**What it is**
A four-wheeled patrol robot with an aimed camera, all-round obstacle sensing and blue and red warning lights. We sell it from our catalogue to police forces, campuses and site-security firms, who need night rounds without a second officer.

**On patrol**
- At least 7 km/h; 2.5 hours at walking pace between charges
- 1000 N of equipment on board, also up a 1 in 10 ramp; holds there with the power off
- Crosses a 30 mm lip; all wheels stay loaded with one 30 mm up; 100 mm ground clearance
- Turns round in a 5 m road without reversing
- Camera at least 1 m up, looking all round and from 20° below level to 80° above
- Survives a 200 N sideways push on the camera

**Limits**
- 850 mm wide, 1500 long, 1350 high, for gates and lifts
- 200 kg without equipment, for a van's tail lift
- Works in rain: IP44

**Safety**
- Emergency stop to ISO 13850; no single fault may defeat it
- Contact at either end stops the robot

**Must fit**
- 48 V system
- Our charging dock: two sprung contacts 108 mm apart, 240 mm above the floor, 15 A
- Equipment trays that bolt into two parallel 8 mm slots, 300 mm apart

**Numbers**
- 100 a year
- Parts and labour up to 12,000 euros each; tooling up to 20,000 euros in all

**Shop and suppliers**
We assemble, machine, weld and cut sheet. Regular suppliers mould plastics and rubber, cast, forge, press, extrude, cut gears, print, wind springs, coat, and make circuit boards.

---

**What the patrol asks of the chassis**

I budget 162 kg for the robot. With 1000 N on board it weighs about 2590 N, and I take half on each axle.

- Ramp of 1 in 10: 259 N, plus 78 N of rolling drag at 3%, is 337 N.
- Lip of 30 mm: a wheel of radius 210 needs a push of √(210² − 180²)/180 = 0.6 of its load, so 777 N for an axle.
- Kerb met by one wheel at full speed: I allow 4.6 kN, an estimate still to be tested.

**1. Wheels big enough for the lip**

The tyres are 420 x 104. On 250 mm wheels the same lip would take 0.85 of the axle's load, 1100 N, which is more than the driven tyres can grip with, 0.8 x 1295 N = 1036 N. A track of 665 makes the robot 770 wide over the rims. The wheelbase is 660.

**2. Steer the front wheels**

Skid steering has fewer parts. Turning on the spot, though, drags all four tyres sideways: 0.8 x 2590 N x 0.33 m = 684 N m. Over the track that is 1030 N, or 216 N m at the wheels of each side. Car-type steering needs far less, so the front wheels steer and the rear ones drive.

- The wheels stand 70 mm outside their kingpins, so steering at a standstill takes about 0.8 x 1295 N x 0.07 m = 73 N m at both together.
- A 150 W servo with a 50:1 gearbox gives 20 N m. On a pinion of 17 mm pitch radius that is 1180 N on the rack, and about 100 N m on arms reaching 84 forward.
- The rack moves 32 each way and turns the inner wheel 26°, the outer 22°.
- Pinion and rack are hardened 42CrMo4. The pinion runs between two ball bearings, and a bronze pad under the mesh takes up play.
- Each knuckle turns on a 20 mm kingpin in two bushes, with a thrust bearing at each end.

**3. One motor for the rear axle**

Hub motors would need two controllers, against the cost aim. One 1 kW motor with two spur stages, 30:1, and a differential gives 3.2 x 30 x 0.94 = 90 N m, and 200 at peak.

- The ramp needs 337 N x 0.21 m = 71 N m.
- At 100 rpm the speed is 7.9 km/h.
- The spring-applied brake of 8 N m holds 240 N m at the axle; the ramp asks for 54.

Gears are 42CrMo4 in an oil-filled case milled from aluminium. The half shafts run in 25 mm bearings at the wheels.

**4. Four wheels on twisted ground**

With two axles that cannot roll, one wheel 30 mm up leaves another in the air. Here the front axle rolls 3.3° each way on a pin, which gives 2 x 332.5 x sin 3.3° = 38 mm across the track. The rear axle, which drives and brakes, keeps both wheels down.

The pin is 40 mm, of 42CrMo4. The kerb load bends it by 4600 N x 332.5 mm / 6280 mm³ = 244 MPa, about a third of its yield.

Both axles swing on rubber bushes and stand on four coil-over dampers. The rated load adds about 295 N to each spring: 2.4 mm at 11.6 N/mm, then 5.8 at 46. That uses 8.2 of the 16.6 mm of bump stroke.

**5. Load straight into the frame**

The frame is welded from 40 x 40 x 3 steel tube. Two slotted aluminium profiles, 300 apart, lie directly over its long rails, with only the cover between them, so trays do not load the panels. The battery, 48 V and 20 Ah, slides in low between the axles.

**6. A body without moulds**

Moulded or thermoformed panels 1.2 m long would need several large tools, and 20,000 euros must cover all tooling. The lower cover is therefore 1.5 mm steel and the upper shell 2 mm aluminium, laser-cut, folded and welded. Flat facets suit this process. The tooling money goes to wheel and camera castings and one extrusion die.

**7. Camera above everything else**

The mast is 114 square and puts the tilt axis at 1143, clear of the lidar, whose top is at 747. A 200 N push there bends the mast's foot by 200 x 0.369 = 74 N m. At the deck it has grown to 200 x 0.494 = 99 N m, which ribs spread to the deck's screws.

- Pan: a stepper and 4:1 belt give 0.5 N m running. A 2 kg head at 60 mm radius, brought to 60°/s in 0.1 s, needs about 0.08. A slip ring passes power and data.
- Tilt: 0.23 N m. I allow 0.05 for imbalance, so no brake is needed.
- The ball is cast aluminium, because it also cools the camera. The covers round it are printed PA12.

**8. Touch, stop and charge**

Each bumper is a steel tube with a rubber safety edge. It yields before the frame and is exchanged. The stop button has two channels: one opens the feed of the contactor's and brake's coils, the other their return.

The dock's brass strips are 16 high and centred at 246. Full load, shared evenly, lowers them about 10 mm. That leaves the dock's contacts at 240 only 2 to 4 mm inside the strips' edges, before the tyres' own squash, which is to be measured.

**How the pieces are made**

- Frame, axles, rocker: sawn tube and laser-cut plate, welded; bearing seats are finished after welding.
- Shafts, hubs, pedestal: turned. Gears and the shafts' splines: hobbed; the rear hubs' splines: broached.
- Gear case, rack housing: milled, with the bearing seats bored in one set-up.
- Wheels: sand cast A356, turned. Camera ball and bezel: investment cast.
- Mast: extruded, sawn and tapped.
- Bought: tyres, dampers, bearings, motors, differential, battery, sensors, and the electronics except two circuit boards.

**Cables**

Leads enter the control box through split grommets, or from above through the cover's hatch. They hang in loops at both axles, and under the deck so that it can be stood on edge beside its opening.

**Order of assembly**

1. Weld and coat the frame; fit fuse block, isolator and dock contacts.
2. Build both axles, hang them on their pivots and fit the dampers.
3. Fit control box, cover, profiles and battery.
4. Fit electronics tray, shell, then the deck with mast, camera and lidar.
5. Fit doors, bumpers and wheels; set the toe; test each stop channel.

For service, the right door frees the battery and the left one the fuses. Two set screws release the camera head, once its lead is unplugged under the deck.

**Check against the brief**

- Length and height: met, 1347 and 1213. Width: met with the wheels straight, 770; missed at full lock, where the front tyres span almost 890, so it must enter a gate straight, and the controller must limit the lock there.
- Mass: met at 162 kg. The pieces may come out 7% heavier, 173 kg, which still passes and leaves 27 kg for the second brake and the scanners.
- 1000 N on board: met by the springs' stroke; frame to be tested.
- Speed: met, 7.9 km/h. Ramp: met. Holding: met only while both rear wheels grip, so it too needs the second brake.
- Lip: met with the load shared evenly, 777 N against a peak of 200 N m / 0.21 m = 950 N; missed from a standstill with all 1000 N on the slots' free front part, which needs about 1020 N. The electronics tray must be split between the slots' two ends, so that equipment sits midway.
- One wheel up: met without equipment, 38 mm. Fully loaded, a buffer stops the wheel after about 20 mm, or sooner with the load in front, so that case is to be tested. Shorter buffers, with the front arms and the wheel arches trimmed to clear, must let a loaded wheel rise 10 + 15 = 25 mm.
- Clearance: met, about 114 mm under the front rocker's boss at full bump.
- Turning: met. The bumper's outer corner sweeps a radius of 2.2 m, so 4.4 m of road.
- Running time: to be tested. 864 usable Wh at about 276 W is 3.1 hours; to keep to 2.5, the second brake and the scanners may draw 864 / 2.5 − 276 = 70 W.
- Camera height and angles: met, 1143 mm, all round, −23° to 93°. Push: to be tested.
- All-round sensing: not shown. The turret hides about 70° astern from the lidar and leaves it to the rear sonars, so the rear scanner asked for below must cover it. Warning lights: met by the blue and red strobe at the nose.
- IP44: to be tested. 48 V: met. Slots: met, though the robot's own electronics tray takes about 520 of their 900 mm.
- Dock: to be tested with the load shared evenly, as the strips pass the contacts' centre by only 2 mm unloaded and 4 mm loaded; missed with all the load in front, which lowers the strips about 20 mm. They must be 36 high and centred at 250, to cover that travel, and their plate must be screwed on from behind, or its steel screw heads would short them. 15 A: met, with leads of 2.5 mm², a 20 A fuse and a diode module that bears 25 A.
- Emergency stop: two channels, to be tested; missed while both end in one brake. A second spring-applied brake, inside one rear wheel, must stop the loaded robot alone; its torque is to be worked out, and its pull to one side tested. The red button also needs a yellow background, which isn't in the model yet, and the risk assessment must settle whether one button, at the tail, is enough.
- Contact stop: to be tested. From full speed the braked tyres, which grip with 1036 N at most, need over 640 J / 1036 N = 0.62 m, so the sensors must slow the robot first. That takes a safety-rated scanner at each end, and a speed, to be worked out, from which the robot stops within the edge's squeeze. The tyres also stand about 24 mm outside the bumper's ends, so both bumpers must reach that much further out; at full lock the front tyres stand 60 mm beyond even that, and the scanners must guard that strip too.
- Cost: not costed. At 100 a year, parts and labour must be priced against 12,000 euros each, and all tooling against 20,000. Folded panels, a single drive motor and few dedicated tools serve it; two safety scanners and a second brake count against it.

Other trade-offs: the brake acts through an open differential, so it holds only while both rear wheels grip; with the second brake on, either will hold alone. The steering has no brake and can be pushed aside with the power off. An emergency stop frees it too, so this stays open: the gearbox's drag must be shown to hold the course until the robot stands, or the servo needs a brake.

**It can still run into someone or roll away**

The model that follows has none of the changes asked for above. All must be made before release.

design.py (build123d, millimetres) builds the pieces and their assembly, and ends with product, the parts list, where each made piece names the folder of its shop programs. Its other words: bodies: what moves as one, the first standing still; joins: how the copies of a body hold; joints: a tree, each at 0 in the pose drawn; stops: copies that meet at the end of a range; loops: pins that close a linkage; couples: gears, screws, belts and cables; rolls: how it runs on the floor; springs: their two ends; cables: drawn only; order: each copy with the way it comes from, and how far; show: about six seconds of the product at work; along: threaded on before the wire is fixed; planet: wheels on a carrier; bends: pressed aside as the other moves; carries: the load of its use; yearly: how many are made in a year; spec: the ratings, loads, sizes and flows of such a product; drives: what moves each axis; tools: tool points with their payload; unit: two parts of one bought reducer or screw. Part 1 of 6:

FILE: design.py
"""Wheeled police patrol robot. x runs to the robot's left, the nose points to -y, the origin is on the floor between the axles."""
import math
from functools import cache

from build123d import *


# Running gear
AXLE_Y, AXLE_Z, WHEEL_X = 330, 210, 332.5
TYRE_R, TYRE_HALF, TREAD_BLOCKS, TREAD_DEEP = 210, 52, 22, 3.5
BEAD_R, BEAD_HALF, LIP_H, LIP_HALF, WELL_R = 126.6, 44.5, 14, 52.5, 113.5  # ETRTO rim 10 x 3.5: diameter 253.2, 89 between the flanges
SEAT_W, SEAT_TAPER, HUMP_H, HEEL_ROUND, LIP_ROUND, RIM_ROUND = 15, 5, 1, 2.5, 7, 3  # its bead seats, with a safety hump behind each
EDGE_BREAK = 0.4  # on the rim's lips and round the deck; all laser-cut metal blanks are brushed round
TOE_R, TOE_Z = round(BEAD_R - SEAT_W * math.tan(math.radians(SEAT_TAPER)), 1), BEAD_HALF - SEAT_W
LIP_R, HUMP_R = BEAD_R + LIP_H, TOE_R + HUMP_H
WHEEL_SEAT, WHEEL_DISC, WHEEL_BOSS, WHEEL_BORE, STUD_R = 12.5, 26, 33, 56, 50  # four M10 on PCD 100
SPOKE, SPOKE_W, SPOKE_PAIRS, HUB_R, DISC_R = [(26, 4), (80, 14), (121, 44)], 11.5, 4, 36, 64
CROTCH, SPOT_FACE = (54, 6), (21, 1.5)  # the web between a pair of spokes; the seats of the wheel nuts
SPOKE_TURNS = (80, 20, -135, 60)
VALVE_AT, VALVE_LEAN, VALVE_HOLE, VALVE_SEAT, VALVE_WALL = (120, 19.5), 37.6, 8.8, (14, 3.3), 3.8  # ETRTO valve hole, spot-faced to the wall that a snap-in valve grips
HUB_IN, HUB_FACE, HUB_OUT, HUB_FLANGE, AXLE_END = 301, WHEEL_X + WHEEL_SEAT, 347, 10, 371  # from the middle plane
AXLE_D, AXLE_WALL = 50, 4

# Frame
TUBE, TUBE_WALL, RAIL_X, RAIL_HALF, FRAME_TOP = 40, 3, 150, 550, 464
RAIL_Z, RAIL_IN = FRAME_TOP - TUBE / 2, RAIL_X - TUBE / 2
POST_Y, CROSS_Y, OUTRIGGER, SILL_TOP, KEEL_HALF = 105, 480, 100, 240, 270
KEEL_Z = SILL_TOP - 1.5 * TUBE
LUG_T, HANGER_Y, RIVET_HOLE, RIVET_HEAD, CLEAT_X = 6, 540, 9, 1.5, -99  # blind rivet nuts M6 give the tubes their threads
HANGER_BACK, FORK_PLAY, RAIL_NUT_HOLE = 440, 0.6, 11  # each welded fork is so much wider than what it takes, and its bolt draws it up
TRAY_END, TRAY_HALF, TRAY_TOP, BATTERY, BATTERY_PIN = 215, POST_Y - TUBE / 2 - 2, 380, (340, 150, 150), (12, 66, 60)  # the guide pin: diameter, aside, up
POST_Z = (FRAME_TOP - TUBE + SILL_TOP) / 2

# Suspension: blade arms and coil-over dampers
PIVOT, ARM_X, ARM_T, BUSH_W, EYE_D = (52, 162), 133, 10, 40, 36
DAMPER_LOW, DAMPER_L, DAMPER_LEAN, DAMPER_GAP = (284, 223), 200, 25, 24
DAMPER_TOP = (DAMPER_LOW[0] - DAMPER_L * math.sin(math.radians(DAMPER_LEAN)), DAMPER_LOW[1] + DAMPER_L * math.cos(math.radians(DAMPER_LEAN)))
BUMP, DROOP = 4, 5  # degrees at the pivot: 20 and 25 mm at the wheel
# A spring bears 250 N at rest and gives 11.6 N/mm, so it is 21.6 shorter than free and still presses after 20.5 of rebound; 2.4 further in, the close turns touch and it gives 46.
# The rated load takes 8.2 of the 16.6 of bump stroke. The rubber buffers are squeezed over the last 4.
COIL_D, COIL_WIRE, COIL_SEAT, COIL_TURNS, BUFFER_SQUEEZE = 44, 5.3, 68, [(9, 5.5), (3, 17.5)], 4
COIL_L = COIL_WIRE + sum(turns * pitch for turns, pitch in COIL_TURNS)

# The front axle rolls on a pin in the middle of its rocker, so that all four wheels stay loaded with one of them 38 higher
ROLL, ROCKER_Y, WING, WING_END, ROLL_BLOCK, ROLL_BUSH, AXLE_BUFFER = 3.3, 100, (178, 158), 165, (60, 100), (40, 44, 26, 53, 2), (20, 15)
ROLL_FACES = [WING[0] + s * (ROLL_BLOCK[1] / 2 + ROLL_BUSH[4] + 0.05) for s in (-1, 1)]  # the face of the rocker's boss, and the pin's shoulder
# A kerb met by one wheel at full speed (4.6 kN, 1530 N m) bends the pin by 245 MPa, a third of its yield, and presses on the boss with 65 MPa and on the bushes with 21.
BOSS_BACK, ROLL_SEAT, ROLL_JOURNAL, ROLL_HEAD = ROLL_FACES[0] - 60, 40.05, 39.97, (48, 5)  # the seat is s6 in H7
SILL_ENDS = (-WING[0] - TUBE / 2, POST_Y + TUBE / 2)  # the buffers lie on the lines from the middle of the pivot to the wheels, so they stop a wheel 20 up in any mix of bump and roll

# Steering
KINGPIN_X, KNUCKLE, KNUCKLE_Z, THRUST, YOKE_T, BEAM_HALF = 262.5, (40, 80), 212, 10, 8, 222
KINGPIN_SHIM, KINGPIN_SPIGOT, KINGPIN_HEAD = 0.5, 14, (28, 8, 22)  # the shims are picked to leave 0.1 of end play; the head: diameter, height, flats
YOKE_HALF = KNUCKLE[1] / 2 + THRUST + KINGPIN_SHIM
STEER_ARM, STEER_ARM_T = (33, 84), 8  # the arm aims at the middle of the rear axle
RACK_Y, RACK_Z, RACK_D, RACK_EYE, RACK_TRAVEL, RACK_FLAT = -394, 246, 20, 182, 32, 6
# The teeth stand on a flat, 17 wide at the pitch line, and are hardened like the pinion's: 670 MPa of contact stress at 20 N m, 850 at the peak, 1200 on a kerb.
RACK_MODULE, RACK_PINION, RACK_GAPS, RACK_TIPS, RACK_TOOTHED = 2, 17, 15, 7, 50
RACK_PITCH_LINE = RACK_TIPS - RACK_MODULE
PINION_UP = RACK_PITCH_LINE + RACK_MODULE * RACK_PINION / 2
HOUSING_HALF, HOUSING_FRONT, HOUSING_BACK, HOUSING_LOW, HOUSING_TOP = 45, -27, 32, -38, 58
HOUSING_SCREWS, SERVO_SCREW, SERVO_PILOT, ENCODER_SCREW, GUIDE_D = [(-10, 38), (6, 38)], 26, 50, 27, 26
PINION_W, PINION_SHOULDER, PINION_TAIL, PINION_FLOAT = 20, (28.5, 13), 26.5, 0.2  # the pinion runs between two bearings; lengths are from the rack's axis
SERVO_SPIGOT, SERVO_SHAFT, SERVO_KEY, ENCODER_WAY = 3, (14, 40), (7, 39), 36  # the key bears the peak at 85 MPa
GUIDE_PLAY, RACK_PAD, PAD_SCREW = 0.2, (14, 8, 22), (16, 25)  # a screw lifts the pad, and the rack within its guides, until the mesh has no play; the pad: diameter, top and foot below the rack's axis
GAITER, GAITER_NECK, GUIDE_END, STOP_PIN = (56, 138), 9.5, 68, (5, 28)
RACK_STOP = GUIDE_END + RACK_TRAVEL + 2 + STOP_PIN[0] / 2  # a pin meets its guide 2 beyond the controller's limit
BALL_Z = RACK_Z - RACK_FLAT - 1.6 - 6

# Transaxle
STAGE_1, STAGE_2, BACKLASH = (1.25, 20, 100), (1.5, 17, 102), 0.08  # module, pinion, wheel: 30 to 1
COUNTER = (0, STAGE_2[0] * (STAGE_2[1] + STAGE_2[2]) / 2)
INPUT = (STAGE_1[0] * (STAGE_1[1] + STAGE_1[2]) / 2, COUNTER[1])
CASE_ROOM, CASE_WALL, CASE_IN, CASE_OUT = [(0, 0, 81), (*INPUT, 45), (*COUNTER, 67)], 13, 36, 54
CASE_SCREWS = [(0, 170), (0, 225), (0, 280), (0, 335), (1, 345), (1, 65), (2, 100), (2, 165)]  # which arc, at what angle
CASE_DOWELS, OIL_PLUGS, CASE_FLOAT = [(0, 252), (2, 130)], [(-10, -71), (-59, 40), (-38, 112)], 0.1  # drain, level and filler; end float in each half
DOWEL_D, DOWEL_DEEP, DOWEL_SLIDE = 6, 11, 0.5  # the lid takes its second dowel in a slot, so much longer each way along the line between the two
O_RING, O_GROOVE = (60, 2), (2.7, 1.5)  # middle diameter and cord; 25% squeeze, 78% fill
FLANGE_D, FLANGE_T, FLANGE_R, FLANGE_PILOT, TUBE_END, WHEEL_BEARING = 116, 10, 50, 52, 276, 286
FINAL_AT, FINAL_W, FINAL_R, CAGE_D, FIRST_AT, FIRST_W = -22, 20, 46, 76, 18, 14
# Both ends of each half shaft have involute splines; with half of the teeth bearing, 120 N m press on them with 28 MPa at most. They have the gear hob's 20 degree flanks
SPLINE_MODULE, SPLINE_PLAY, SPLINES = 0.8, 0.03, {"gear": (26, 19, 41), "hub": (29, HUB_IN + 11, HUB_OUT - 3)}  # teeth, from, to
FIRST_BORE, FIRST_SEAT, FIRST_HUB = 18, 18.03, (32, 15)  # the first wheel is pressed on, r6 in H7; its key alone would bear the peak at 67 MPa
MOTOR_D, MOTOR_L, MOTOR_PILOT, MOTOR_R, MOTOR_EAR, BRAKE_D, BRAKE_L, BRAKE_R = 110, 135, 50, 64, 10, 103, 42.8, 45
FRICTION_T, BRAKE_THREAD, WIDE_RING, ENCODER_RING = 6, 13, 100, 37.5  # the brake's own steel flange; middle diameters of the O-rings under it and the lidar, and under the encoder

# Nose and tail
BUMPER_BAR, EDGE_OUT, BUMPER_FLAT, BUMPER_BOW, BUMPER_BEND_R, BUMPER_LEG = (20, 30, 2), 16, 130, 13, 240, 172  # a steel tube (depth, height, wall), faced with a rubber safety edge
BUMPER_AT = {"front": (631, 186), "rear": (664, 210)}
BUMPER_BOLTS, BUMPER_LUG_T = (40, 80), 8
NOSE_LOW, END_T = 295, 3
NOSE_SCREWS = [(x, 303) for x in (-90, -30, 30, 90)] + [(x, 316) for x in (-70, 0, 70)]  # tie points of the leads behind the plate
DOCK_Y, DOCK_Z, DOCK_BOX, DOCK_PLATE, DOCK_SCREW = 620, 246, (216, 72), (208, 62, 12), (80, 18)
STRIP, STRIP_X, STRIP_SCREW, TERMINAL_WINDOW = (92, 16, 8), 54, 30, (20, 11, 4)
DOCK_TOP, LEDGE_SCREWS = DOCK_Z + DOCK_BOX[1] / 2, [(x, -550) for x in (-82, 82)]  # tie points of the two leads under the top of the box

# Chassis cover, inside the sheet
COVER_T, COVER_X, COVER_CORNER, COVER_NOSE, COVER_BEVEL, COVER_EDGE = 1.5, 311, 537, (250, 602), 20, 454
ARCH = [(168, 421), (202, 447), (468, 447), (519, 406)]
COVER_CHIN, COVER_LIP, DOOR_LIP = [403, 372, (112, 345)], 22, 12
DOOR, DOOR_FOOT, DOOR_SCREWS, DOOR_PIN = [(167, 417.5), (60, 222)], (286, 44, 210), (224, 252), (296, 90)
LAMP_AT, LAMP_SEAT, LENS_FLANGE, LAMP_RIM = (163, 399), (22, 14, 3.5), 12, (2.5, 2)  # a rubber rim frames each lens: width, thickness
LAMP, SONAR_X, SONAR_Z, SONAR_HOLE = [(144, 369), (160, 368), (178, 388), (224, 397), (236, 410), (152, 410), (143, 394)], 126, 418, 22
HORN_SLOTS = [[(-22, 413), (0, 374), (22, 413)], [(14, 368), (26, 368), (40, 393), (29, 393)], [(-14, 368), (-29, 393), (-40, 393), (-26, 368)]]

# Shell, inside the sheet
SHELL_T, SEAL_T, WASHER_T, SEAL_HOLE = 2, 4, 1.6, 11.5  # the screws of each sealed joint clamp through spacers or washers of these heights, which the seal grips
SHELL_FOAM, DECK_FOAM, BOX_FOAM, MAST_RUBBER = 6, 2.5, 8, 2  # as cut: the foams are squeezed by a third, the rubber by a fifth
COVER_TOP = FRAME_TOP + COVER_T
SHELL_LOW, SHELL_CREASE, SHELL_TOP = COVER_TOP + SEAL_T + SHELL_T, 580, 643
SHELL_SIDE, SHELL_NOSE, SHELL_DECK, SHELL_CHIN, SHELL_CHIN_Z = (268, 538), (248, 600), (218, 536), (233, 570), 520
SHELL_BROW = SHELL_CREASE + (SHELL_TOP - SHELL_CREASE) * (SHELL_SIDE[0] - SHELL_NOSE[0]) / (SHELL_SIDE[0] - SHELL_DECK[0])
SHELL_FLANGE, DECK_TOP, PANEL_Z = 32, SHELL_TOP + 2 * SHELL_T + WASHER_T, 562
SHELL_SCREWS = [(x, y) for x in (-250, 250) for y in (-516, -50, 50, 516)]
RIB, RIB_Y, DECK_WAY = (20, 2, 368), 170, (130, 280)
DECK_SIDES, DECK_ENDS = [(x, y) for x in (-200, 200) for y in (-500, -335, -RIB_Y, 0, RIB_Y, 335, 500)], [(0, -518), (0, 518)]
DECK_SCREWS = DECK_SIDES + DECK_ENDS
TURRET_X, TURRET_FOOT, TURRET_HEAD, TURRET_TOP = 98, 307, 212, 770
STROBE, STROBE_LENS, STROBE_SCREW, STROBE_DOMES = (236, 82, 10), (94, 76, 16), 107, (21, 21)
LIDAR_Y, LIDAR_D, LIDAR_STACK, LIDAR_R, LIDAR_LEAD_Z = -400, 106, (19, 87, 98), 40, 686
PANEL_RING, PANEL_GROOVE, PANEL_COLLAR, NYLON_T = (24.5, 1.5), (2, 1.1), 29.5, 0.8  # O-rings and nylon washers seal the holes in the shell
FAN_X, SPEAKER_X, SOCKET_X, INLET_X, PANEL_SCREW, FILTER_T, ANTENNA_AT = 165, -165, 75, -80, 25, 3, (40, 420)

# Payload rails, electronics tray and control box
PROFILE, PROFILE_HALF, PROFILE_BOLTS, MOUNT_Y, MOUNT_H = 40, 450, (-290, 0, 290), (-230, 60, 230), 15
RAIL_BOLTS, PROFILE_SEAT = [(x, y) for x in (-RAIL_X, RAIL_X) for y in PROFILE_BOLTS], (14, 13)  # they go in from above, through counterbores
SHELF, SHELF_Y, SHELF_Z = (175, 260), 165, COVER_TOP + PROFILE + MOUNT_H
BOX_X, BOX_FLOOR, BOX_SCREW_X = 115, 342, 80
BOX_Y, BOX_RIM = (-CROSS_Y + TUBE / 2 + RIVET_HEAD + FORK_PLAY / 2, -POST_Y - TUBE / 2 - RIVET_HEAD - FORK_PLAY / 2), FRAME_TOP - 5.3
HATCH, HATCH_Y = (210, 295), -(CROSS_Y + POST_Y) / 2  # the control box is open to the shell, and is served and cooled from there
BOX_WAYS = {"power": (-95, 409), "motor": (62, 400), "signal": (15, 405), "steering": (77, 409), "dock": (-100, 405), "battery": (-64, 409), "charge": (-19, 408)}
RISERS, COVER_WAYS = [(-45, -310), (20, -290)], [(0, -520), (0, 520)]
GROMMETS = {"Power grommet": (24, 2, [(-4, 7), (4, 7)]), "Motor grommet": (24, 2, [(0, 11)]), "Twin grommet": (24, 2, [(-3, 4), (3, 4)]), "Steering grommet": (24, 2, [(-4, 4), (3, 7)]),
            "Battery grommet": (24, 2, [(-5, 6), (4, 4)]), "Charge grommet": (24, 2, [(0, 8)]), "Lidar grommet": (24, SHELL_T, [(0, 5)]), "Cover grommet": (30, COVER_T, [(-6, 3), (0, 3), (6, 3)])}  # hole, sheet, and each cable's place and diameter
BOX_UNITS = {"Motor controller": (62, -225, 95, 150, 50), "Steering driver": (77, -385, 70, 110, 35), "Contactor": (-42, -185, 55, 60, 58),
             "Precharge unit": (-95, -185, 30, 80, 30), "Converter 24 V": (-77, -280, 70, 100, 32), "Converter 12 V": (-77, -392, 70, 100, 32),
             "Charge diode": (-14, -264, 44, 70, 25)}  # x, y, width, length, height
SHELF_UNITS = {"Computer": (0, 130, 220, 170, 62), "Network switch": (-75, -130, 100, 130, 30), "Router": (75, -130, 90, 110, 28), "Inertial unit": (0, -10, 50, 56, 22),
               "Distributor": (-90, -10, 50, 90, 24), "Radio receiver": (90, -10, 40, 50, 16)}
DOOR_UNITS = {"Fuse holder": (195, -5, 32, 110, 40)}  # on the battery tray, where the left door opens on every fuse that is changed by hand
UNITS = BOX_UNITS | SHELF_UNITS | DOOR_UNITS
BOARD_AT, BOARD, BOARD_SCREW, BOARD_T, BOARD_UP, SOCKET_H, UNIT_FOOT = (0, -380), (72, 136), (31, 63), 1.6, 8, 14, 3
VEHICLE_PLUGS = {name: (x, 16 * k - 48) for x, names in ((-30, ["front lamps", "rear lamps", "strobe", "24 V", "stop A", "contactor", "brake"]),
                                                         (30, ["front sonars", "rear sonars", "steering", "computer", "controller", "battery", "receiver"])) for k, name in enumerate(names)}
VEHICLE_PLUGS |= {"front edge": (-12, -62), "rear edge": (12, -62), "precharge": (-12, 62), "charge": (12, 62), "stop B": (-1, 62)}

# Mast
MAST_Y, MAST, MAST_CHAMFER, MAST_WALL, MAST_PORT, MAST_L, MAST_CAP_T, MAST_WAY = -20, 114, 8, 3, 47, 125.5, 10, 36
MAST_LOW = TURRET_TOP + SHELL_T + WASHER_T
MAST_TOP = MAST_LOW + MAST_L
CAMERA_Z = MAST_TOP + WASHER_T + MAST_CAP_T

# Camera, heights above the mast's cap
FOOT_D, FOOT_T, FOOT_R, NECK_D, NECK_TOP, STEM_D, STEM_TOP, NECK_SCREW_Z = 112, 8, 46, 60, 31, 52, 92, 49
FOOT_RING = 104  # an O-ring under the foot runs round its four screws, which have nylon washers
CUP = [(30.5, 61), (42, 72), (51.5, 86), (62.5, 105)]
BOWL = [CUP[-1], (78, 138), (84.5, 168)]
BOWL_SCREW_Z, PRINT_WALL = 94, 2.5
SHANK_D, SHANK_SCREW_Z, SHANK_SCREWS, BOWL_LIP = 24, 20, (60, 120), (73, 175)  # the whole head lifts out once two set screws are loose
DOG = {6: (4, 3), 3: (2, 1.5)}  # ISO 4028 points: they enter holes in the spindle, which fix pan zero to the robot's heading
DRAIN, WEEP_HOLES, HEAD_FOAM, HEAD_SEAL, HEAD_WASHER, TRUNNION_RING = (35, 150, 82), (30, 90, 150), 1.5, 1, (7.6, 0.5), (12.5, 42)  # the downpipe: radius, bearing, outlet
TILT_RANGE, TILT_LUG = (-23, 93), (36, 44, 110, 12, 1.6)  # the stop lugs: radii, bearing on the ball, degrees wide, height
HEAD_R, SKIRT, COLLAR_Z, TILT_Z, BALL_R, BALL_HALF, HEAD_PLAY, CAP_X = 75, (81, 170), 187, 232, 70, 45, 2, 53
CAP_SCREWS = [(-44, -15), (-20, 40), (20, 40), (44, -15)]
FACE_Y, FACE_R, FACE_UP, BEZEL_Y, BEZEL_SCREW, LENS_D, LENS_UP, LAMP_ARC = -60, 42, 5, -20, 57, 46, -4, (27, 46, 42)
# Ball and bezel are the camera's heat sink. The zoom block is screwed onto three ribs, on thermal paste, and the lamp is bonded to the bezel with a filled epoxy.
# From block to air there are 1.9 K/W: 13 K with the lamp on, 24 K in full sun.
CAST_WALL, CAST_ROUND, HEAT_RIB, TRUNNION_BORE = 3, 0.8, (5, 48), 15
RING_LEAD_IN, CROSS_SPOT = (1.5, 20), (9, 56)  # length and angle of the lead-in for each trunnion's O-ring, ISO 3601-2; diameter and level of the spot face over its screw
CRADLE_Z, CRADLE_T, PAN_HUB_H, PAN_HUB_R, PAN_BELT_Z, TILT_BELT_X, TILT_MOTOR_X = 117, 2, 36, 19.5, 106, 60, 51.5
PAN_HUB_Z = CRADLE_Z + CRADLE_T
PULLEYS, BELT_PITCH, PAN_BELT, TILT_BELT = (64, 16), 2, 86, 134  # teeth
STEPPER, STEPPER_SCREW, STEPPER_PILOT, BELT_SET = 35, 13, 22, 0.6  # NEMA 14; each motor slides so far either way to tension its belt
TRUNNION_X, CROSS_SCREW_X, ZOOM_HALF, ZOOM_BACK, ZOOM_SCREW = 33, 38, 25, 34, 15
HEAD_BOARD, HEAD_BOARD_Y, HEAD_BOARD_SCREW = (80, 32), -41, (35, 10)
CAMERA_PLUGS = {"pan home": (-25, 12), "tilt home": (-15, 12), "pan motor": (-3, 12), "supply": (9, 12), "tilt motor": (21, 12), "zoom camera": (-35, 0)}

COARSE = {3: 0.5, 4: 0.7, 5: 0.8, 6: 1, 8: 1.25, 10: 1.5, 12: 1.75, 16: 2}
CLINCH = {4: (5.4, 7.9, 2), 5: (6.4, 8.7, 2), 6: (8.7, 11, 4)}  # hole, body, height
BEARINGS = {"6204": (20, 47, 14), "6205": (25, 52, 15), "6203": (17, 40, 12), "6007": (35, 62, 14), "6804": (20, 32, 7), "6802": (15, 24, 5), "6905": (25, 42, 9), "6005": (25, 47, 12)}
CUT, SIDES = Mode.SUBTRACT, (-1, 1)
UP, DOWN, LEFT, RIGHT, FORE, AFT = (Vector(v) for v in [(0, 0, 1), (0, 0, -1), (1, 0, 0), (-1, 0, 0), (0, -1, 0), (0, 1, 0)])


# ---------------------------------------------------------------- features

def polar(r, degrees, x=0, y=0):
    return x + r * math.cos(math.radians(degrees)), y + r * math.sin(math.radians(degrees))


def ring_of(r, count, start=0):
    return [polar(r, start + 360 * k / count) for k in range(count)]


def corners(x, y):
    return [(a * x, b * y) for a in SIDES for b in SIDES]


def on(point, way=UP, x=None):
    """A place at point whose z looks along way."""
    return Location(Plane(origin=point, z_dir=way, x_dir=x))


def across(x, y=0, z=0, turn=0):
    """A place whose z runs across the robot; its x is the robot's y, and its y is up."""
    return on((x, y, z), LEFT, AFT) * Rot(0, 0, turn)


def block(x0, x1, y0, y1, z0, z1, mode=Mode.ADD):
    add(Solid.make_box(abs(x1 - x0), abs(y1 - y0), abs(z1 - z0), Plane((min(x0, x1), min(y0, y1), min(z0, z1)))), mode=mode)


def peg(d, start, way, length, mode=Mode.ADD):
    add(Solid.make_cylinder(d / 2, length, Plane(origin=start, z_dir=way)), mode=mode)


def discs(d, z0, z1, spots=((0, 0),), mode=Mode.ADD):
    add([Solid.make_cylinder(d / 2, abs(z1 - z0), Plane((x, y, min(z0, z1)))) for x, y in spots], mode=mode)


def holes(d, spots, z0=-600, z1=1200):
    discs(d, z0, z1, spots, CUT)


def tapped(d, mouth, way, deep, spare=3):
    """A blind thread, with the tap drill's hole so many pitches deeper."""
    core, floor = (d - COARSE[d]) / 2, deep + spare * COARSE[d]
    section = face([(0, 0), (d / 2, 0), (d / 2, deep), (core, deep), (core, floor), (0, floor + 0.6 * core)], Plane.XZ)
    add(on(mouth, way) * Solid.revolve(section, 360, Axis.Z), mode=CUT)


def hexagon(flats, z0, z1, mode=Mode.ADD):
    extrude(face(ring_of(flats / math.sqrt(3), 6), Plane.XY.offset(z0)), z1 - z0, UP, mode=mode)


def face(points, plane=Plane.XY, r=0):
    shape = Face(Wire.make_polygon([plane.from_local_coords(p) for p in points]))
    return shape.fillet_2d(r, shape.vertices()) if r else shape


def rounded(points):
    """A section of corners (r, z); those given as (r, z, radius) are rounded."""
    shape = face([p[:2] for p in points], Plane.XZ)
    for r, z, *radius in points:
        if any(radius):
            shape = shape.fillet_2d(radius[0], [shape.vertices().sort_by_distance((r, 0, z))[0]])
    return shape


def oblong(w, h, r=0, plane=Plane.XY):
    return face([(-w / 2, -h / 2), (w / 2, -h / 2), (w / 2, h / 2), (-w / 2, h / 2)], plane, r)


def wrap(circles):
    """The outline of a band drawn anticlockwise round circles (x, y, r); a negative r is a hollow."""
    lines = []
    for (x0, y0, r0), (x1, y1, r1) in zip(circles, circles[1:] + circles[:1]):
        out = math.degrees(math.atan2(y1 - y0, x1 - x0) - math.acos((r0 - r1) / math.hypot(x1 - x0, y1 - y0)))
        lines.append(Edge.make_line(polar(r0, out, x0, y0), polar(r1, out, x1, y1)))
    arcs = [Edge.make_tangent_arc(a @ 1, a % 1, b @ 0) for a, b in zip(lines, lines[1:] + lines[:1]) if (a @ 1 - b @ 0).length > 1e-4]
    return Face(Wire(lines + arcs))


def inset(points, by):
    """An anticlockwise polygon with its sides moved in: by one distance, or one for each side."""
    by = by if isinstance(by, list) else [by] * len(points)
    points, result = [Vector(p) for p in points], []
    for k, p in enumerate(points):
        a, b = (p - points[k - 1]).normalized(), (points[(k + 1) % len(points)] - p).normalized()
        turn = a.cross(b).Z
        slide = (by[k - 1] * a.dot(b) - by[k]) / turn if abs(turn) > 1e-6 else 0
        q = p + UP.cross(a) * by[k - 1] + a * slide
        result.append((q.X, q.Y))
    return result


def spin(points, mode=Mode.ADD):
    """Revolves an outline of (r, z) about z."""
    revolve(face(points, Plane.XZ), Axis.Z, mode=mode)


def ring_groove(d, width, z0, z1, centre=(0, 0)):
    r0, r1 = (d - width) / 2, (d + width) / 2
    add(Pos(*centre) * Solid.revolve(face([(r0, z0), (r1, z0), (r1, z1), (r0, z1)], Plane.XZ), 360, Axis.Z), mode=CUT)


def panel_groove():
    ring_groove(PANEL_RING[0], PANEL_GROOVE[0], 0, PANEL_GROOVE[1])


def steps(start, outside, inside=(), edge=0.5):
    """The (r, z) outline of a turned piece from steps (diameter, z where it ends), with a lead-in on every outer corner."""
    def run(items):
        zs = [start] + [z for _, z in items]
        return [(d / 2, z) for k, (d, _) in enumerate(items) for z in zs[k:k + 2]]
    points = [Vector(p) for p in run(outside) + run(inside or [(0, outside[-1][1])])[::-1]]
    result = []
    for before, p, after in zip(points[-1:] + points, points, points[1:] + points[:1]):
        a, b = before - p, after - p
        size = min(edge, a.length / 2, b.length / 2)
        broken = p.X > 0 and b.cross(a).Z > 0 and size >= 0.3
        result += [p + a.normalized() * size, p + b.normalized() * size] if broken else [p]
    return [(p.X, p.Y) for p in result]


def keyseat(d, width, z0, z1):
    """A closed seat for a parallel key DIN 6885 A, on +x."""
    extrude(key_outline(d, width, z0, z1), width, LEFT, mode=CUT)


def key_outline(d, width, z0, z1):
    plane = Plane((d / 2 - width / 2 - 0.5, 0, 0), x_dir=UP, z_dir=LEFT)
    return plane * wrap([(z0 + width / 2, 0, width / 2), (z1 - width / 2, 0, width / 2)])


def key_top(d, width):
    return d / 2 + width / 2 - 0.2


def keyway(d, width):
    block(0, key_top(d, width), -width / 2, width / 2, -500, 500, CUT)


def tooth_outline(module, count, root, tip, play, z):
    """Involute teeth of 20 degrees between two radii, thinner by play, with a tooth on +x."""
    pitch_r, involute = module * count / 2, lambda a: math.tan(a) - a
    base = pitch_r * math.cos(math.radians(20))
    half = lambda r: math.degrees((math.pi * module / 2 - play) / (2 * pitch_r) + involute(math.radians(20)) - involute(math.acos(min(base / r, 1))))
    low, edges = max(base, root), []
    for k in range(count):
        at = lambda r, side, tooth=k: (*polar(r, 360 * tooth / count + side * half(r)), z)
        for side in SIDES:
            edges.append(Edge.make_three_point_arc(at(low, side), at(pitch_r, side), at(tip, side)))
            if low > root:
                edges.append(Edge.make_line(at(root, side), at(low, side)))
        edges += [Edge.make_line(at(tip, -1), at(tip, 1)), Edge.make_line(at(root, 1), at(root, -1, k + 1))]
    return Wire(edges)


def teeth(module, count, z0, z1, play=BACKLASH):
    """Cuts teeth into a blank."""
    root, tip = module * (count / 2 - 1.25), module * (count / 2 + 1) + 0.2
    extrude(Face(Wire.make_circle(tip + 1, Plane.XY.offset(z0)), [tooth_outline(module, count, root, tip, play, z0)]), z1 - z0, UP, mode=CUT)


def spline_d(end, rise):
    """A spline's diameter, so many modules above its pitch circle."""
    return round(SPLINE_MODULE * (SPLINES[end][0] + 2 * rise), 2)


def spline_bore(end):
    """The section that the broach leaves in a hub."""
    return Face(tooth_outline(SPLINE_MODULE, SPLINES[end][0], spline_d(end, -0.8) / 2, spline_d(end, 1.25) / 2, 0, 0))


def fold(facets, t, out, r=None, gap=0.1, relief=0, short=None):
    """Sheet metal: facets are polygons on one face of the sheet, whose thickness lies toward out on the first.
    Each later facet is a flange, bent with inner radius r, on the first facet that it shares an edge with. Free edges stand back by gap, for the weld,
    each bend ends short by relief, and the flanges listed in short end so far from their corners."""
    r, facets = r or t, [[Vector(p) for p in f] for f in facets]
    sides = lambda f: list(zip(f, f[1:] + f[:1]))
    normal = lambda f: sum((a.cross(b) for a, b in sides(f)), Vector()).normalized()
    same = lambda e, f: (e[0] - f[0]).length + (e[1] - f[1]).length < 1e-4
    if normal(facets[0]).dot(Vector(out)) < 0:
        facets[0].reverse()
    back, bends = [[gap] * len(f) for f in facets], []
    for k in range(1, len(facets)):
        parent, i, edge = next((p, i, e) for p in range(k) for i, e in enumerate(sides(facets[p])) for f in sides(facets[k]) if same(e, f) or same(e, f[::-1]))
        if any(same(edge, f) for f in sides(facets[k])):
            facets[k].reverse()
        j = next(j for j, f in enumerate(sides(facets[k])) if same(edge, f[::-1]))
        along = (edge[1] - edge[0]).normalized()
        angle = math.atan2(normal(facets[parent]).cross(normal(facets[k])).dot(along), normal(facets[parent]).dot(normal(facets[k])))
        back[parent][i] = back[k][j] = (r if angle > 0 else r + t) * math.tan(abs(angle) / 2)
        if short and k in short:
            back[k][j - 1] = back[k][(j + 1) % len(back[k])] = short[k]
        bends.append((parent, i, k, j, along, angle))
    flats, solids = [], []
    for f, by in zip(facets, back):
        plane = Plane(origin=f[0], z_dir=normal(f))
        outline = inset([tuple(plane.to_local_coords(p))[:2] for p in f], by)
        flats.append(sides([plane.from_local_coords(p) for p in outline]))
        solids.append(Solid.extrude(face(outline, plane), normal(f) * t))
    for parent, i, k, j, along, angle in bends:
        (a, b), (d, c), n = flats[parent][i], flats[k][j], normal(facets[parent])
        a, b = a + along * (max((c - a).dot(along), 0) + relief), b + along * (min((d - b).dot(along), 0) - relief)
        axis = Axis(a - n * r, along) if angle > 0 else Axis(a + n * (r + t), -along)
        solids.append(Solid.revolve(Face(Wire.make_polygon([a, b, b + n * t, a + n * t])), math.degrees(abs(angle)), axis))
    add(solids[0].fuse(*solids[1:], tol=1e-5) if bends else solids[0])


def tray(x0, x1, y0, y1, z, rise, t, walls="xXyY"):
    """A folded tray by its inside sizes; walls names the sides that are turned up."""
    floor = [(x0, y0, z), (x1, y0, z), (x1, y1, z), (x0, y1, z)]
    rims = [[a, b, (*b[:2], z + rise), (*a[:2], z + rise)] for name, a, b in zip("yXYx", floor, floor[1:] + floor[:1]) if name in walls]
    fold([floor, *rims], t, (0, 0, -rise))


def tube(length):
    """Square tube along z, about its middle."""
    extrude(oblong(TUBE, TUBE, TUBE_WALL + 1), length / 2, UP, both=True)
    extrude(oblong(TUBE - 2 * TUBE_WALL, TUBE - 2 * TUBE_WALL, 1), length, UP, both=True, mode=CUT)


def plate(outline, t):
    extrude(outline, t / 2, UP, both=True)


# ---------------------------------------------------------------- wheels

@cache
def make_tyre():
    shoulder = TYRE_R - 42
    def casing(grow, foot):
        r, z, crown = shoulder + 0.2 * grow, TYRE_HALF + grow, TYRE_R + grow
        with BuildSketch(Plane.XZ) as section:
            with BuildLine():
                ThreePointArc((r, -z), (crown, 0), (r, z))
                for s in SIDES:
                    ThreePointArc((r, s * z), (153, s * (z - 1)), (LIP_R - 4, s * (BEAD_HALF + grow)))
                    Line((LIP_R - 4, s * (BEAD_HALF + grow)), (foot, s * (BEAD_HALF + grow)))
                Line((foot, -BEAD_HALF - grow), (foot, BEAD_HALF + grow))
            make_face()
        return section.sketch.face()
    crown_r = (TYRE_HALF ** 2 + (TYRE_R - shoulder) ** 2) / (2 * (TYRE_R - shoulder))
    centre, grooves = TYRE_R - crown_r, []
    for s in SIDES:
        with BuildSketch(Plane.XZ) as groove:
            with BuildLine():
                rims = [[polar(crown_r + rise, s * a, centre) for a in (18, 46, 74)] for rise in (-TREAD_DEEP, 6)]
                for rim in rims:
                    ThreePointArc(*rim)
                Line(rims[0][0], rims[1][0])
                Line(rims[0][2], rims[1][2])
            make_face()
        grooves.append(Rot(s * 14, 0, 0) * Pos(0, -2, 0) * Solid.extrude(groove.sketch.face(), (0, 4, 0)))
        for a, lag in ((33, 6.5), (58, 5)):
            grooves.append(Rot(0, 0, lag) * Pos(centre, 0, 0) * Rot(0, -s * a, 0) * Solid.make_box(10, 14, 4, Plane((crown_r - TREAD_DEEP, -7, -2))))
    with BuildPart() as tyre:
        revolve(casing(0, TOE_R), Axis.Z)
        revolve(casing(-10, TOE_R - 1), Axis.Z, mode=CUT)
        for s in SIDES:  # the wired beads as they sit, blown up their tapered seats
            revolve(rounded([(TOE_R, s * TOE_Z), (BEAD_R, s * BEAD_HALF, HEEL_ROUND), (BEAD_R + 5, s * BEAD_HALF), (TOE_R, s * LIP_HALF)]), Axis.Z, mode=CUT)
            spin([polar(crown_r + rise, s * a, centre) for rise, a in ((-1.5, 16), (1, 16), (1, 18.5), (-1.5, 18.5))], CUT)  # edges of the smooth middle rib
        spin([(TYRE_R - TREAD_DEEP, -1.5), (TYRE_R + 1, -2), (TYRE_R + 1, 2), (TYRE_R - TREAD_DEEP, 1.5)], CUT)
        with PolarLocations(0, TREAD_BLOCKS, 6.5):
            add(grooves, mode=CUT)
    return tyre.part


BEAD_SEAT = [(HUMP_R, TOE_Z - 2, RIM_ROUND), (TOE_R, TOE_Z, RIM_ROUND), (BEAD_R, BEAD_HALF, HEEL_ROUND), (LIP_R, BEAD_HALF, LIP_ROUND), (LIP_R, LIP_HALF, 0)]
RIM_WELL = [(r, z, RIM_ROUND) for r, z in ((HUMP_R, -18.5), (WELL_R, -2), (WELL_R, 14.5), (HUMP_R, 24.5))]
RIM_OUTSIDE = [(r, -z, radius) for r, z, radius in BEAD_SEAT[::-1]] + RIM_WELL + BEAD_SEAT
WHEEL_PARTING, WHEEL_DRAFT = 18.5, 1.3
RIM_INSIDE = [(132, LIP_HALF), (121.5, 46), (120, 28.5), (107, WHEEL_PARTING), (108, -4), (120, -20), (121.5, -46), (132, -LIP_HALF)]
WHEEL_FACE = [(0, WHEEL_BOSS), (48, WHEEL_BOSS), RIM_INSIDE[0]]
WHEEL_BACK = [(132, 48), (124, 43), (124, 27.5), (111, WHEEL_PARTING - 1), (107, WHEEL_PARTING - 1), (DISC_R - 1, WHEEL_SEAT + 3), (0, WHEEL_SEAT + 3)]


def drum(r, z0, z1):
    """A round wall of the casting, drafted both ways from the parting."""
    return [(r - abs(z - WHEEL_PARTING) * math.tan(math.radians(WHEEL_DRAFT)), z) for z in (z0, WHEEL_PARTING, z1)]


def wheel_centre(stock=0):
    """Hub, disc and four V-shaped pairs of spokes, dished toward the hub. The turned faces keep stock."""
    with BuildSketch(Plane.XY.offset(WHEEL_PARTING)) as spoke:
        SlotArc(Edge.make_three_point_arc(*SPOKE), SPOKE_W)
    pair = [spoke.sketch.face(), spoke.sketch.face().mirror(Plane.XZ), Face(Wire.make_circle(CROTCH[1], Plane((CROTCH[0], 0, WHEEL_PARTING))))]
    with BuildPart() as centre:
        for turn in range(0, 360, 360 // SPOKE_PAIRS):
            for shape, way in [(shape, way) for shape in pair for way in (UP, DOWN)]:
                extrude(Rot(0, 0, turn) * shape, 38, way, taper=WHEEL_DRAFT)
        spin([(0, 0), *drum(HUB_R, 0, LIP_HALF), (0, LIP_HALF)])
        spin([(r, z + stock) for r, z in WHEEL_FACE] + WHEEL_BACK, Mode.INTERSECT)
        spin([(0, WHEEL_SEAT - stock), *drum(DISC_R, WHEEL_SEAT - stock, WHEEL_DISC + SPOT_FACE[1]), (0, WHEEL_DISC + SPOT_FACE[1])])
    return centre.part


@cache
def make_wheel():
    with BuildPart() as wheel:
        add(wheel_centre())
        revolve(rounded(RIM_OUTSIDE + RIM_INSIDE), Axis.Z)
        for s in SIDES:
            spin([(LIP_R - EDGE_BREAK - 1, s * (LIP_HALF + 1)), (LIP_R + 1, s * (LIP_HALF - EDGE_BREAK - 1)), (LIP_R + 1, s * (LIP_HALF + 1))], CUT)
        holes(WHEEL_BORE, [(0, 0)])
        holes(11, ring_of(STUD_R, 4, 45))
        holes(SPOT_FACE[0], ring_of(STUD_R, 4, 45), WHEEL_DISC, WHEEL_BOSS)
        bore_at([VALVE], VALVE_HOLE, -1, VALVE_WALL + 2)
        bore_at([VALVE], VALVE_SEAT[0], -10, 0)
    return wheel.part


VALVE = Rot(0, 0, 45) * Pos(VALVE_AT[0], 0, VALVE_AT[1]) * Rot(0, -VALVE_LEAN, 0) * Pos(0, 0, VALVE_SEAT[1])


@cache
def make_valve():
    with BuildPart() as valve:
        spin([(1.5, -3), (6.5, -3), (6.5, 0), (4.7, 0), (4.7, VALVE_WALL), (5.7, VALVE_WALL), (5.7, VALVE_WALL + 1), (4.2, VALVE_WALL + 4), (3.3, 11), (3.3, 16), (3.9, 16), (3.9, 25), (0, 25), (0, 23), (1.5, 23)])
    return valve.part


@cache
def make_wheel_cap():
    with BuildPart() as cap:
        spin(steps(-8, [(WHEEL_BORE + 0.08, 0), (60, 11.5)], [(50, 8.5), (0, 11.5)], 0.8))
    return cap.part


# ---------------------------------------------------------------- chassis cover

COVER_PLAN = [(COVER_X, -COVER_CORNER), (COVER_X, COVER_CORNER), COVER_NOSE, (-COVER_NOSE[0], COVER_NOSE[1])]
COVER_PLAN += [(-x, -y) for x, y in COVER_PLAN]
CORNER_OUT = Vector(COVER_NOSE[1] - COVER_CORNER, COVER_X - COVER_NOSE[0], 0).normalized()
SONARS = [on((s * SONAR_X, COVER_NOSE[1] + COVER_T, SONAR_Z), AFT) for s in SIDES]
SONARS += [on(Vector(s * (COVER_X + COVER_NOSE[0]) / 2, (COVER_CORNER + COVER_NOSE[1]) / 2, SONAR_Z) + way * COVER_T, way)
           for s in SIDES for way in [Vector(s * CORNER_OUT.X, CORNER_OUT.Y, 0)]]
FASCIA = Plane((0, COVER_NOSE[1], 0), x_dir=LEFT, z_dir=FORE)


def lip(x, a, b, width=COVER_LIP):
    """A flange turned in from the edge a to b (y, z) of a side wall."""
    inner = x - math.copysign(width, x)
    return [(x, *a), (x, *b), (inner, *b), (inner, *a)]


@cache
def make_cover():
    top = [(*p, FRAME_TOP) for p in inset(COVER_PLAN, COVER_BEVEL)]
    edge = [(*p, COVER_EDGE) for p in COVER_PLAN]
    facets = [top] + [[top[k - 1], top[k], edge[k], edge[k - 1]] for k in range(len(top))]
    with BuildPart() as cover:
        fold(facets, COVER_T, UP, gap=0.02, relief=0.6)
        extrude(Pos(0, HATCH_Y) * oblong(*HATCH, 10), 2 * FRAME_TOP, UP, mode=CUT)
        holes(RAIL_NUT_HOLE + 2, RAIL_BOLTS)
        holes(6.6, SHELL_SCREWS)
        holes(30, COVER_WAYS)
    return cover.part


@cache
def make_side_skirt():
    half = [*ARCH, (COVER_CORNER, COVER_CHIN[0]), (COVER_CORNER, COVER_EDGE)]
    wall = [(COVER_X, *p) for p in half] + [(COVER_X, -y, z) for y, z in half[::-1]]
    lips = [lip(COVER_X, ARCH[0], (-ARCH[0][0], ARCH[0][1]))] + [lip(COVER_X, (s * a[0], a[1]), (s * b[0], b[1])) for s in SIDES for a, b in (ARCH[:2], ARCH[2:])]
    with BuildPart() as skirt:
        fold([wall, *lips], COVER_T, LEFT, gap=0.02, relief=0.6)
        holes(6, [(DOOR_PIN[0], s * DOOR_PIN[1]) for s in SIDES], ARCH[0][1] - 5, ARCH[0][1] + 1)
    return skirt.part


def lamp_outline(side, grow=0):
    return face([(side * x, z) for x, z in inset(LAMP, -grow)], FASCIA, max(2 + grow, 1))


@cache
def make_fascia():
    (x, y), (cheek, corner, chin) = COVER_NOSE, COVER_CHIN
    half = [(chin[0], y, chin[1]), (x, y, corner), (x, y, COVER_EDGE)]
    facets = [half + [(-a, b, c) for a, b, c in half[::-1]]]
    facets += [[(s * x, y, corner), (s * x, y, COVER_EDGE), (s * COVER_X, COVER_CORNER, COVER_EDGE), (s * COVER_X, COVER_CORNER, cheek)] for s in SIDES]
    with BuildPart() as fascia:
        fold(facets, COVER_T, AFT)
        extrude([lamp_outline(s) for s in SIDES] + [face(slot, FASCIA, 1) for slot in HORN_SLOTS], 5, AFT, both=True, mode=CUT)
        add([at * Solid.make_cylinder(SONAR_HOLE / 2, 10, Plane((0, 0, -5))) for at in SONARS], mode=CUT)
    return fascia.part


def lamp_lens(side):
    with BuildPart() as lens:
        extrude(lamp_outline(side, 3), LENS_FLANGE, FORE)
        extrude(lamp_outline(side, -LAMP_RIM[0]), COVER_T + 1, AFT)
        extrude(Pos(side * LAMP_AT[0], -LENS_FLANGE, LAMP_AT[1]) * oblong(*LAMP_SEAT, FASCIA), 8, AFT, mode=CUT)  # takes the lamp
    return lens.part


@cache
def make_lamp_lens_a():
    return lamp_lens(1)


@cache
def make_lamp_lens_b():
    return lamp_lens(-1)


@cache
def make_lamp_rim():
    wide, t = LAMP_RIM
    with BuildPart() as rim:
        plate(face(LAMP, r=2), t)
        extrude(face(inset(LAMP, wide), r=1), t, UP, both=True, mode=CUT)
    return rim.part


@cache
def make_lamp():
    with BuildPart() as lamp:
        extrude(oblong(*[size - 0.4 for size in LAMP_SEAT[:2]], LAMP_SEAT[2]), 22, DOWN)
        block(-18, 18, -12, 12, -11, -8.2)
        with GridLocations(1, 4.5, 1, 6):  # cooling fins
            block(-18, 18, -0.75, 0.75, -22, -11)
    return lamp.part


@cache
def make_sonar():
    with BuildPart() as sonar:
        spin([(0, -22), (10.4, -22), (SONAR_HOLE / 2 + 0.3, -COVER_T - 1), (SONAR_HOLE / 2 - 0.1, -COVER_T), (SONAR_HOLE / 2 - 0.1, 0), (15, 0), (14, 2), (9, 3.5), (0, 3.5)])
    return sonar.part


@cache
def make_door():
    (top, low), (foot_x, foot_y, foot_end), foot_z = DOOR, DOOR_FOOT, KEEL_Z - TUBE / 2 - RIVET_HEAD
    mirrored = lambda p: (-p[0], p[1])
    skin = [(COVER_X, *p) for p in (top, low, mirrored(low), mirrored(top))]
    chin = [skin[1], skin[2], (foot_x, -foot_y, foot_z), (foot_x, foot_y, foot_z)]
    foot = [chin[2], chin[3], (foot_end, foot_y, foot_z), (foot_end, -foot_y, foot_z)]
    lips = [lip(COVER_X, top, mirrored(top)), lip(COVER_X, top, low, DOOR_LIP), lip(COVER_X, mirrored(top), mirrored(low), DOOR_LIP)]
    with BuildPart() as door:
        fold([skin, *lips, chin, foot], COVER_T, LEFT, short={1: 60})
        holes(6.6, [(x, 0) for x in DOOR_SCREWS], 0, foot_z + 1)
        holes(5, [(DOOR_PIN[0], s * DOOR_PIN[1]) for s in SIDES], top[1] - 1, top[1] + 5)
    return door.part


# ---------------------------------------------------------------- shell, turret and mast

def shell_corner(sx, sy):
    """The corner's points from the foot up: side foot, chin, nose low, nose high, side crease, deck."""
    rows = [(SHELL_SIDE, SHELL_LOW), (SHELL_CHIN, SHELL_LOW), (SHELL_NOSE, SHELL_CHIN_Z), (SHELL_NOSE, SHELL_BROW), (SHELL_SIDE, SHELL_CREASE), (SHELL_DECK, SHELL_TOP)]
    return [Vector(sx * x, sy * y, z) for (x, y), z in rows]


@cache
def make_shell_side():
    a, b = shell_corner(1, -1), shell_corner(1, 1)
    facets = [[a[0], b[0], b[4], a[4]], [a[4], b[4], b[3], b[5], a[5], a[3]],
              [a[5], b[5], b[5] + (RIGHT + FORE) * SHELL_FLANGE, a[5] + (RIGHT + AFT) * SHELL_FLANGE],
              [a[0], b[0], b[0] + RIGHT * SHELL_FLANGE, a[0] + RIGHT * SHELL_FLANGE]]
    for c in (a, b):
        facets += [[c[0], c[2], c[3], c[4]], [c[0], c[1], c[2]]]
    with BuildPart() as side:
        fold(facets, SHELL_T, LEFT)
        holes(CLINCH[6][0], [p for p in SHELL_SCREWS if p[0] > 0], SHELL_LOW - 5, SHELL_LOW + 1)
        holes(CLINCH[4][0], [p for p in DECK_SIDES if p[0] > 0], SHELL_TOP - 1, SHELL_TOP + 5)
    return side.part


PANEL = Plane((0, SHELL_NOSE[1], PANEL_Z), x_dir=LEFT, z_dir=FORE)  # the inside of an end panel

def shell_end():
    a, b = shell_corner(-1, 1), shell_corner(1, 1)
    fold([[a[2], b[2], b[3], a[3]], [a[3], b[3], b[5], a[5]], [a[2], b[2], b[1], a[1]],
          [a[5], b[5], b[5] + (RIGHT + FORE) * SHELL_FLANGE, a[5] + (LEFT + FORE) * SHELL_FLANGE],
          [a[1], b[1], b[1] + (RIGHT + FORE) * 20, a[1] + (LEFT + FORE) * 20]], SHELL_T, AFT)
    holes(CLINCH[4][0], DECK_ENDS[1:], SHELL_TOP - 1, SHELL_TOP + 5)


def panel_hole(d, x, z=0):
    peg(d, PANEL.from_local_coords((x, z, 1)), AFT, 5, CUT)


@cache
def make_shell_nose():
    with BuildPart() as nose:
        shell_end()
        for s in SIDES:
            panel_hole(CLINCH[4][0], s * STROBE_SCREW)
        panel_hole(16, 0)
    return nose.part


@cache
def make_shell_tail():
    with BuildPart() as tail:
        shell_end()
        panel_hole(22.3, 0)  # 22 mm stop button
        panel_hole(20.3, SOCKET_X)
        for x in (FAN_X, SPEAKER_X, INLET_X):
            for dx, dz in corners(PANEL_SCREW, PANEL_SCREW):
                panel_hole(4.5, x + dx, dz)
        slots = [PANEL * wrap([(x - half, z, 2), (x + half, z, 2)]) for x in (FAN_X, SPEAKER_X, INLET_X) for z, half in ((-21, 13), (-14, 21), (-7, 24), (0, 25), (7, 24), (14, 21), (21, 13))]
        extrude(slots, 5, AFT, both=True, mode=CUT)
    return tail.part


@cache
def make_shell_seal():
    plan = [(SHELL_SIDE[0], -SHELL_SIDE[1]), SHELL_SIDE, SHELL_CHIN, (-SHELL_CHIN[0], SHELL_CHIN[1])]
    plan += [(-x, -y) for x, y in plan]
    with BuildPart() as seal:
        extrude(face(inset(plan, -1)), SHELL_FOAM, UP)
        extrude(face(inset(plan, 30)), SHELL_FOAM, UP, mode=CUT)
        holes(SEAL_HOLE, SHELL_SCREWS)
    return seal.part


@cache
def make_seal_spacer():
    with BuildPart() as spacer:
        spin(steps(0, [(12, SEAL_T)], [(6.4, SEAL_T)], 0.3))
    return spacer.part


@cache
def make_deck_seal():
    with BuildPart() as seal:
        extrude(oblong(*[2 * (half - 5) for half in SHELL_DECK], 5), DECK_FOAM, UP)
        extrude(oblong(*[2 * (half - 30) for half in SHELL_DECK], 5), DECK_FOAM, UP, mode=CUT)
        holes(SEAL_HOLE, DECK_SCREWS)
    return seal.part


@cache
def make_deck_rib():
    """Takes a push on the mast out to the deck's screws"""
    side, wall, length = RIB
    with BuildPart() as rib:
        plate(oblong(side, side, wall + 1), length)
        extrude(oblong(side - 2 * wall, side - 2 * wall, 1), length, UP, both=True, mode=CUT)
    return rib.part


@cache
def make_deck():
    with BuildPart() as deck:
        extrude(oblong(2 * SHELL_DECK[0] - 2, 2 * SHELL_DECK[1] - 2, 3), SHELL_T, UP)
        extrude(oblong(*DECK_WAY, 15), SHELL_T, UP, mode=CUT)
        holes(4.5, DECK_SCREWS + [(x, y + LIDAR_Y) for x, y in ring_of(LIDAR_R, 4, 45)])
        holes(12.5, [ANTENNA_AT])
    return deck.part


def turret_corner(sx, sy):
    return Vector(sx * TURRET_X, sy * TURRET_FOOT, DECK_TOP), Vector(sx * TURRET_X, sy * TURRET_HEAD, TURRET_TOP)


TURRET_SLOPE = Vector(0, DECK_TOP - TURRET_TOP, TURRET_FOOT - TURRET_HEAD).normalized()
LIDAR_WAY = on((0, -TURRET_FOOT + (TURRET_FOOT - TURRET_HEAD) * (LIDAR_LEAD_Z - DECK_TOP) / (TURRET_TOP - DECK_TOP), LIDAR_LEAD_Z), TURRET_SLOPE)
MAST_SCREWS = corners(MAST_PORT, MAST_PORT)


@cache
def make_turret_top():
    top = [turret_corner(*s)[1] for s in ((-1, -1), (1, -1), (1, 1), (-1, 1))]
    with BuildPart() as turret:
        fold([top] + [[*turret_corner(-1, s), *turret_corner(1, s)[::-1]] for s in SIDES], SHELL_T, UP, gap=0.02)
        with Locations((0, MAST_Y)):
            holes(6.6, MAST_SCREWS)
            holes(MAST_WAY, [(0, 0)])
        add(LIDAR_WAY * Solid.make_cylinder(12, 10, Plane((0, 0, -5))), mode=CUT)
    return turret.part


@cache
def make_turret_side():
    (a, a_top), (b, b_top) = turret_corner(1, -1), turret_corner(1, 1)
    with BuildPart() as side:
        extrude(face([a, b, b_top, a_top]), SHELL_T, LEFT)
    return side.part


def mast_outline(size, chamfer):
    return [(a * (size / 2 - c), b * (size / 2 - d)) for a, b in ((1, 1), (-1, 1), (-1, -1), (1, -1)) for c, d in ((0, chamfer), (chamfer, 0))[::a * b]]


@cache
def make_mast_doubler():
    with BuildPart() as doubler:
        extrude(oblong(170, 260, 10), 4, DOWN)
        holes(6.6, MAST_SCREWS)
        holes(MAST_WAY, [(0, 0)])
    return doubler.part


@cache
def make_mast_gasket():
    with BuildPart() as gasket:
        extrude(face(mast_outline(MAST + 6, MAST_CHAMFER + 1)), MAST_RUBBER, DOWN)
        holes(SEAL_HOLE, MAST_SCREWS)
        holes(80, [(0, 0)])
    return gasket.part


@cache
def make_cap_gasket():
    with BuildPart() as gasket:
        extrude(face(mast_outline(MAST + 1, MAST_CHAMFER)), MAST_RUBBER, DOWN)
        extrude(face(mast_outline(MAST - 12, 26)), MAST_RUBBER, DOWN, mode=CUT)
        holes(SEAL_HOLE, MAST_SCREWS)
    return gasket.part


@cache
def mast_section():
    with BuildSketch() as section:
        Polygon(*mast_outline(MAST, MAST_CHAMFER), align=None)
        Polygon(*mast_outline(MAST - 2 * MAST_WALL, 24), align=None, mode=CUT)
        with PolarLocations(MAST / 2, 4), GridLocations(1, 12, 1, 8):
            Rectangle(1.2, 2, mode=CUT)
        with Locations(*MAST_SCREWS):
            Circle(2.5, mode=CUT)  # screw ports
    return section.face()


@cache
def make_mast():
    with BuildPart() as mast:
        extrude(mast_section(), MAST_L, UP)
        holes(6, MAST_SCREWS, 0, 18)
        holes(6, MAST_SCREWS, MAST_L - 18, MAST_L)
    return mast.part


@cache
def make_mast_cap():
    with BuildPart() as cap:
        extrude(face(mast_outline(MAST + 3, MAST_CHAMFER)), MAST_CAP_T, DOWN)
        holes(MAST_WAY, [(0, 0)])
        holes(6, ring_of(FOOT_R, 4))
        with Locations(*MAST_SCREWS):
            CounterSinkHole(3.3, 6.72, counter_sink_angle=90)
    return cap.part


@cache
def make_lidar_base():
    with BuildPart() as base:
        spin(steps(0, [(LIDAR_D, LIDAR_STACK[0])]))
        block(-8, 8, LIDAR_D / 2 - 3, LIDAR_D / 2 + 10, 3, 17)  # M12 plug
        holes(4, ring_of(LIDAR_R, 4, 45), 0, 9)
        ring_groove(WIDE_RING, O_GROOVE[0], 0, O_GROOVE[1])  # its O-ring runs round all four screws
    return base.part
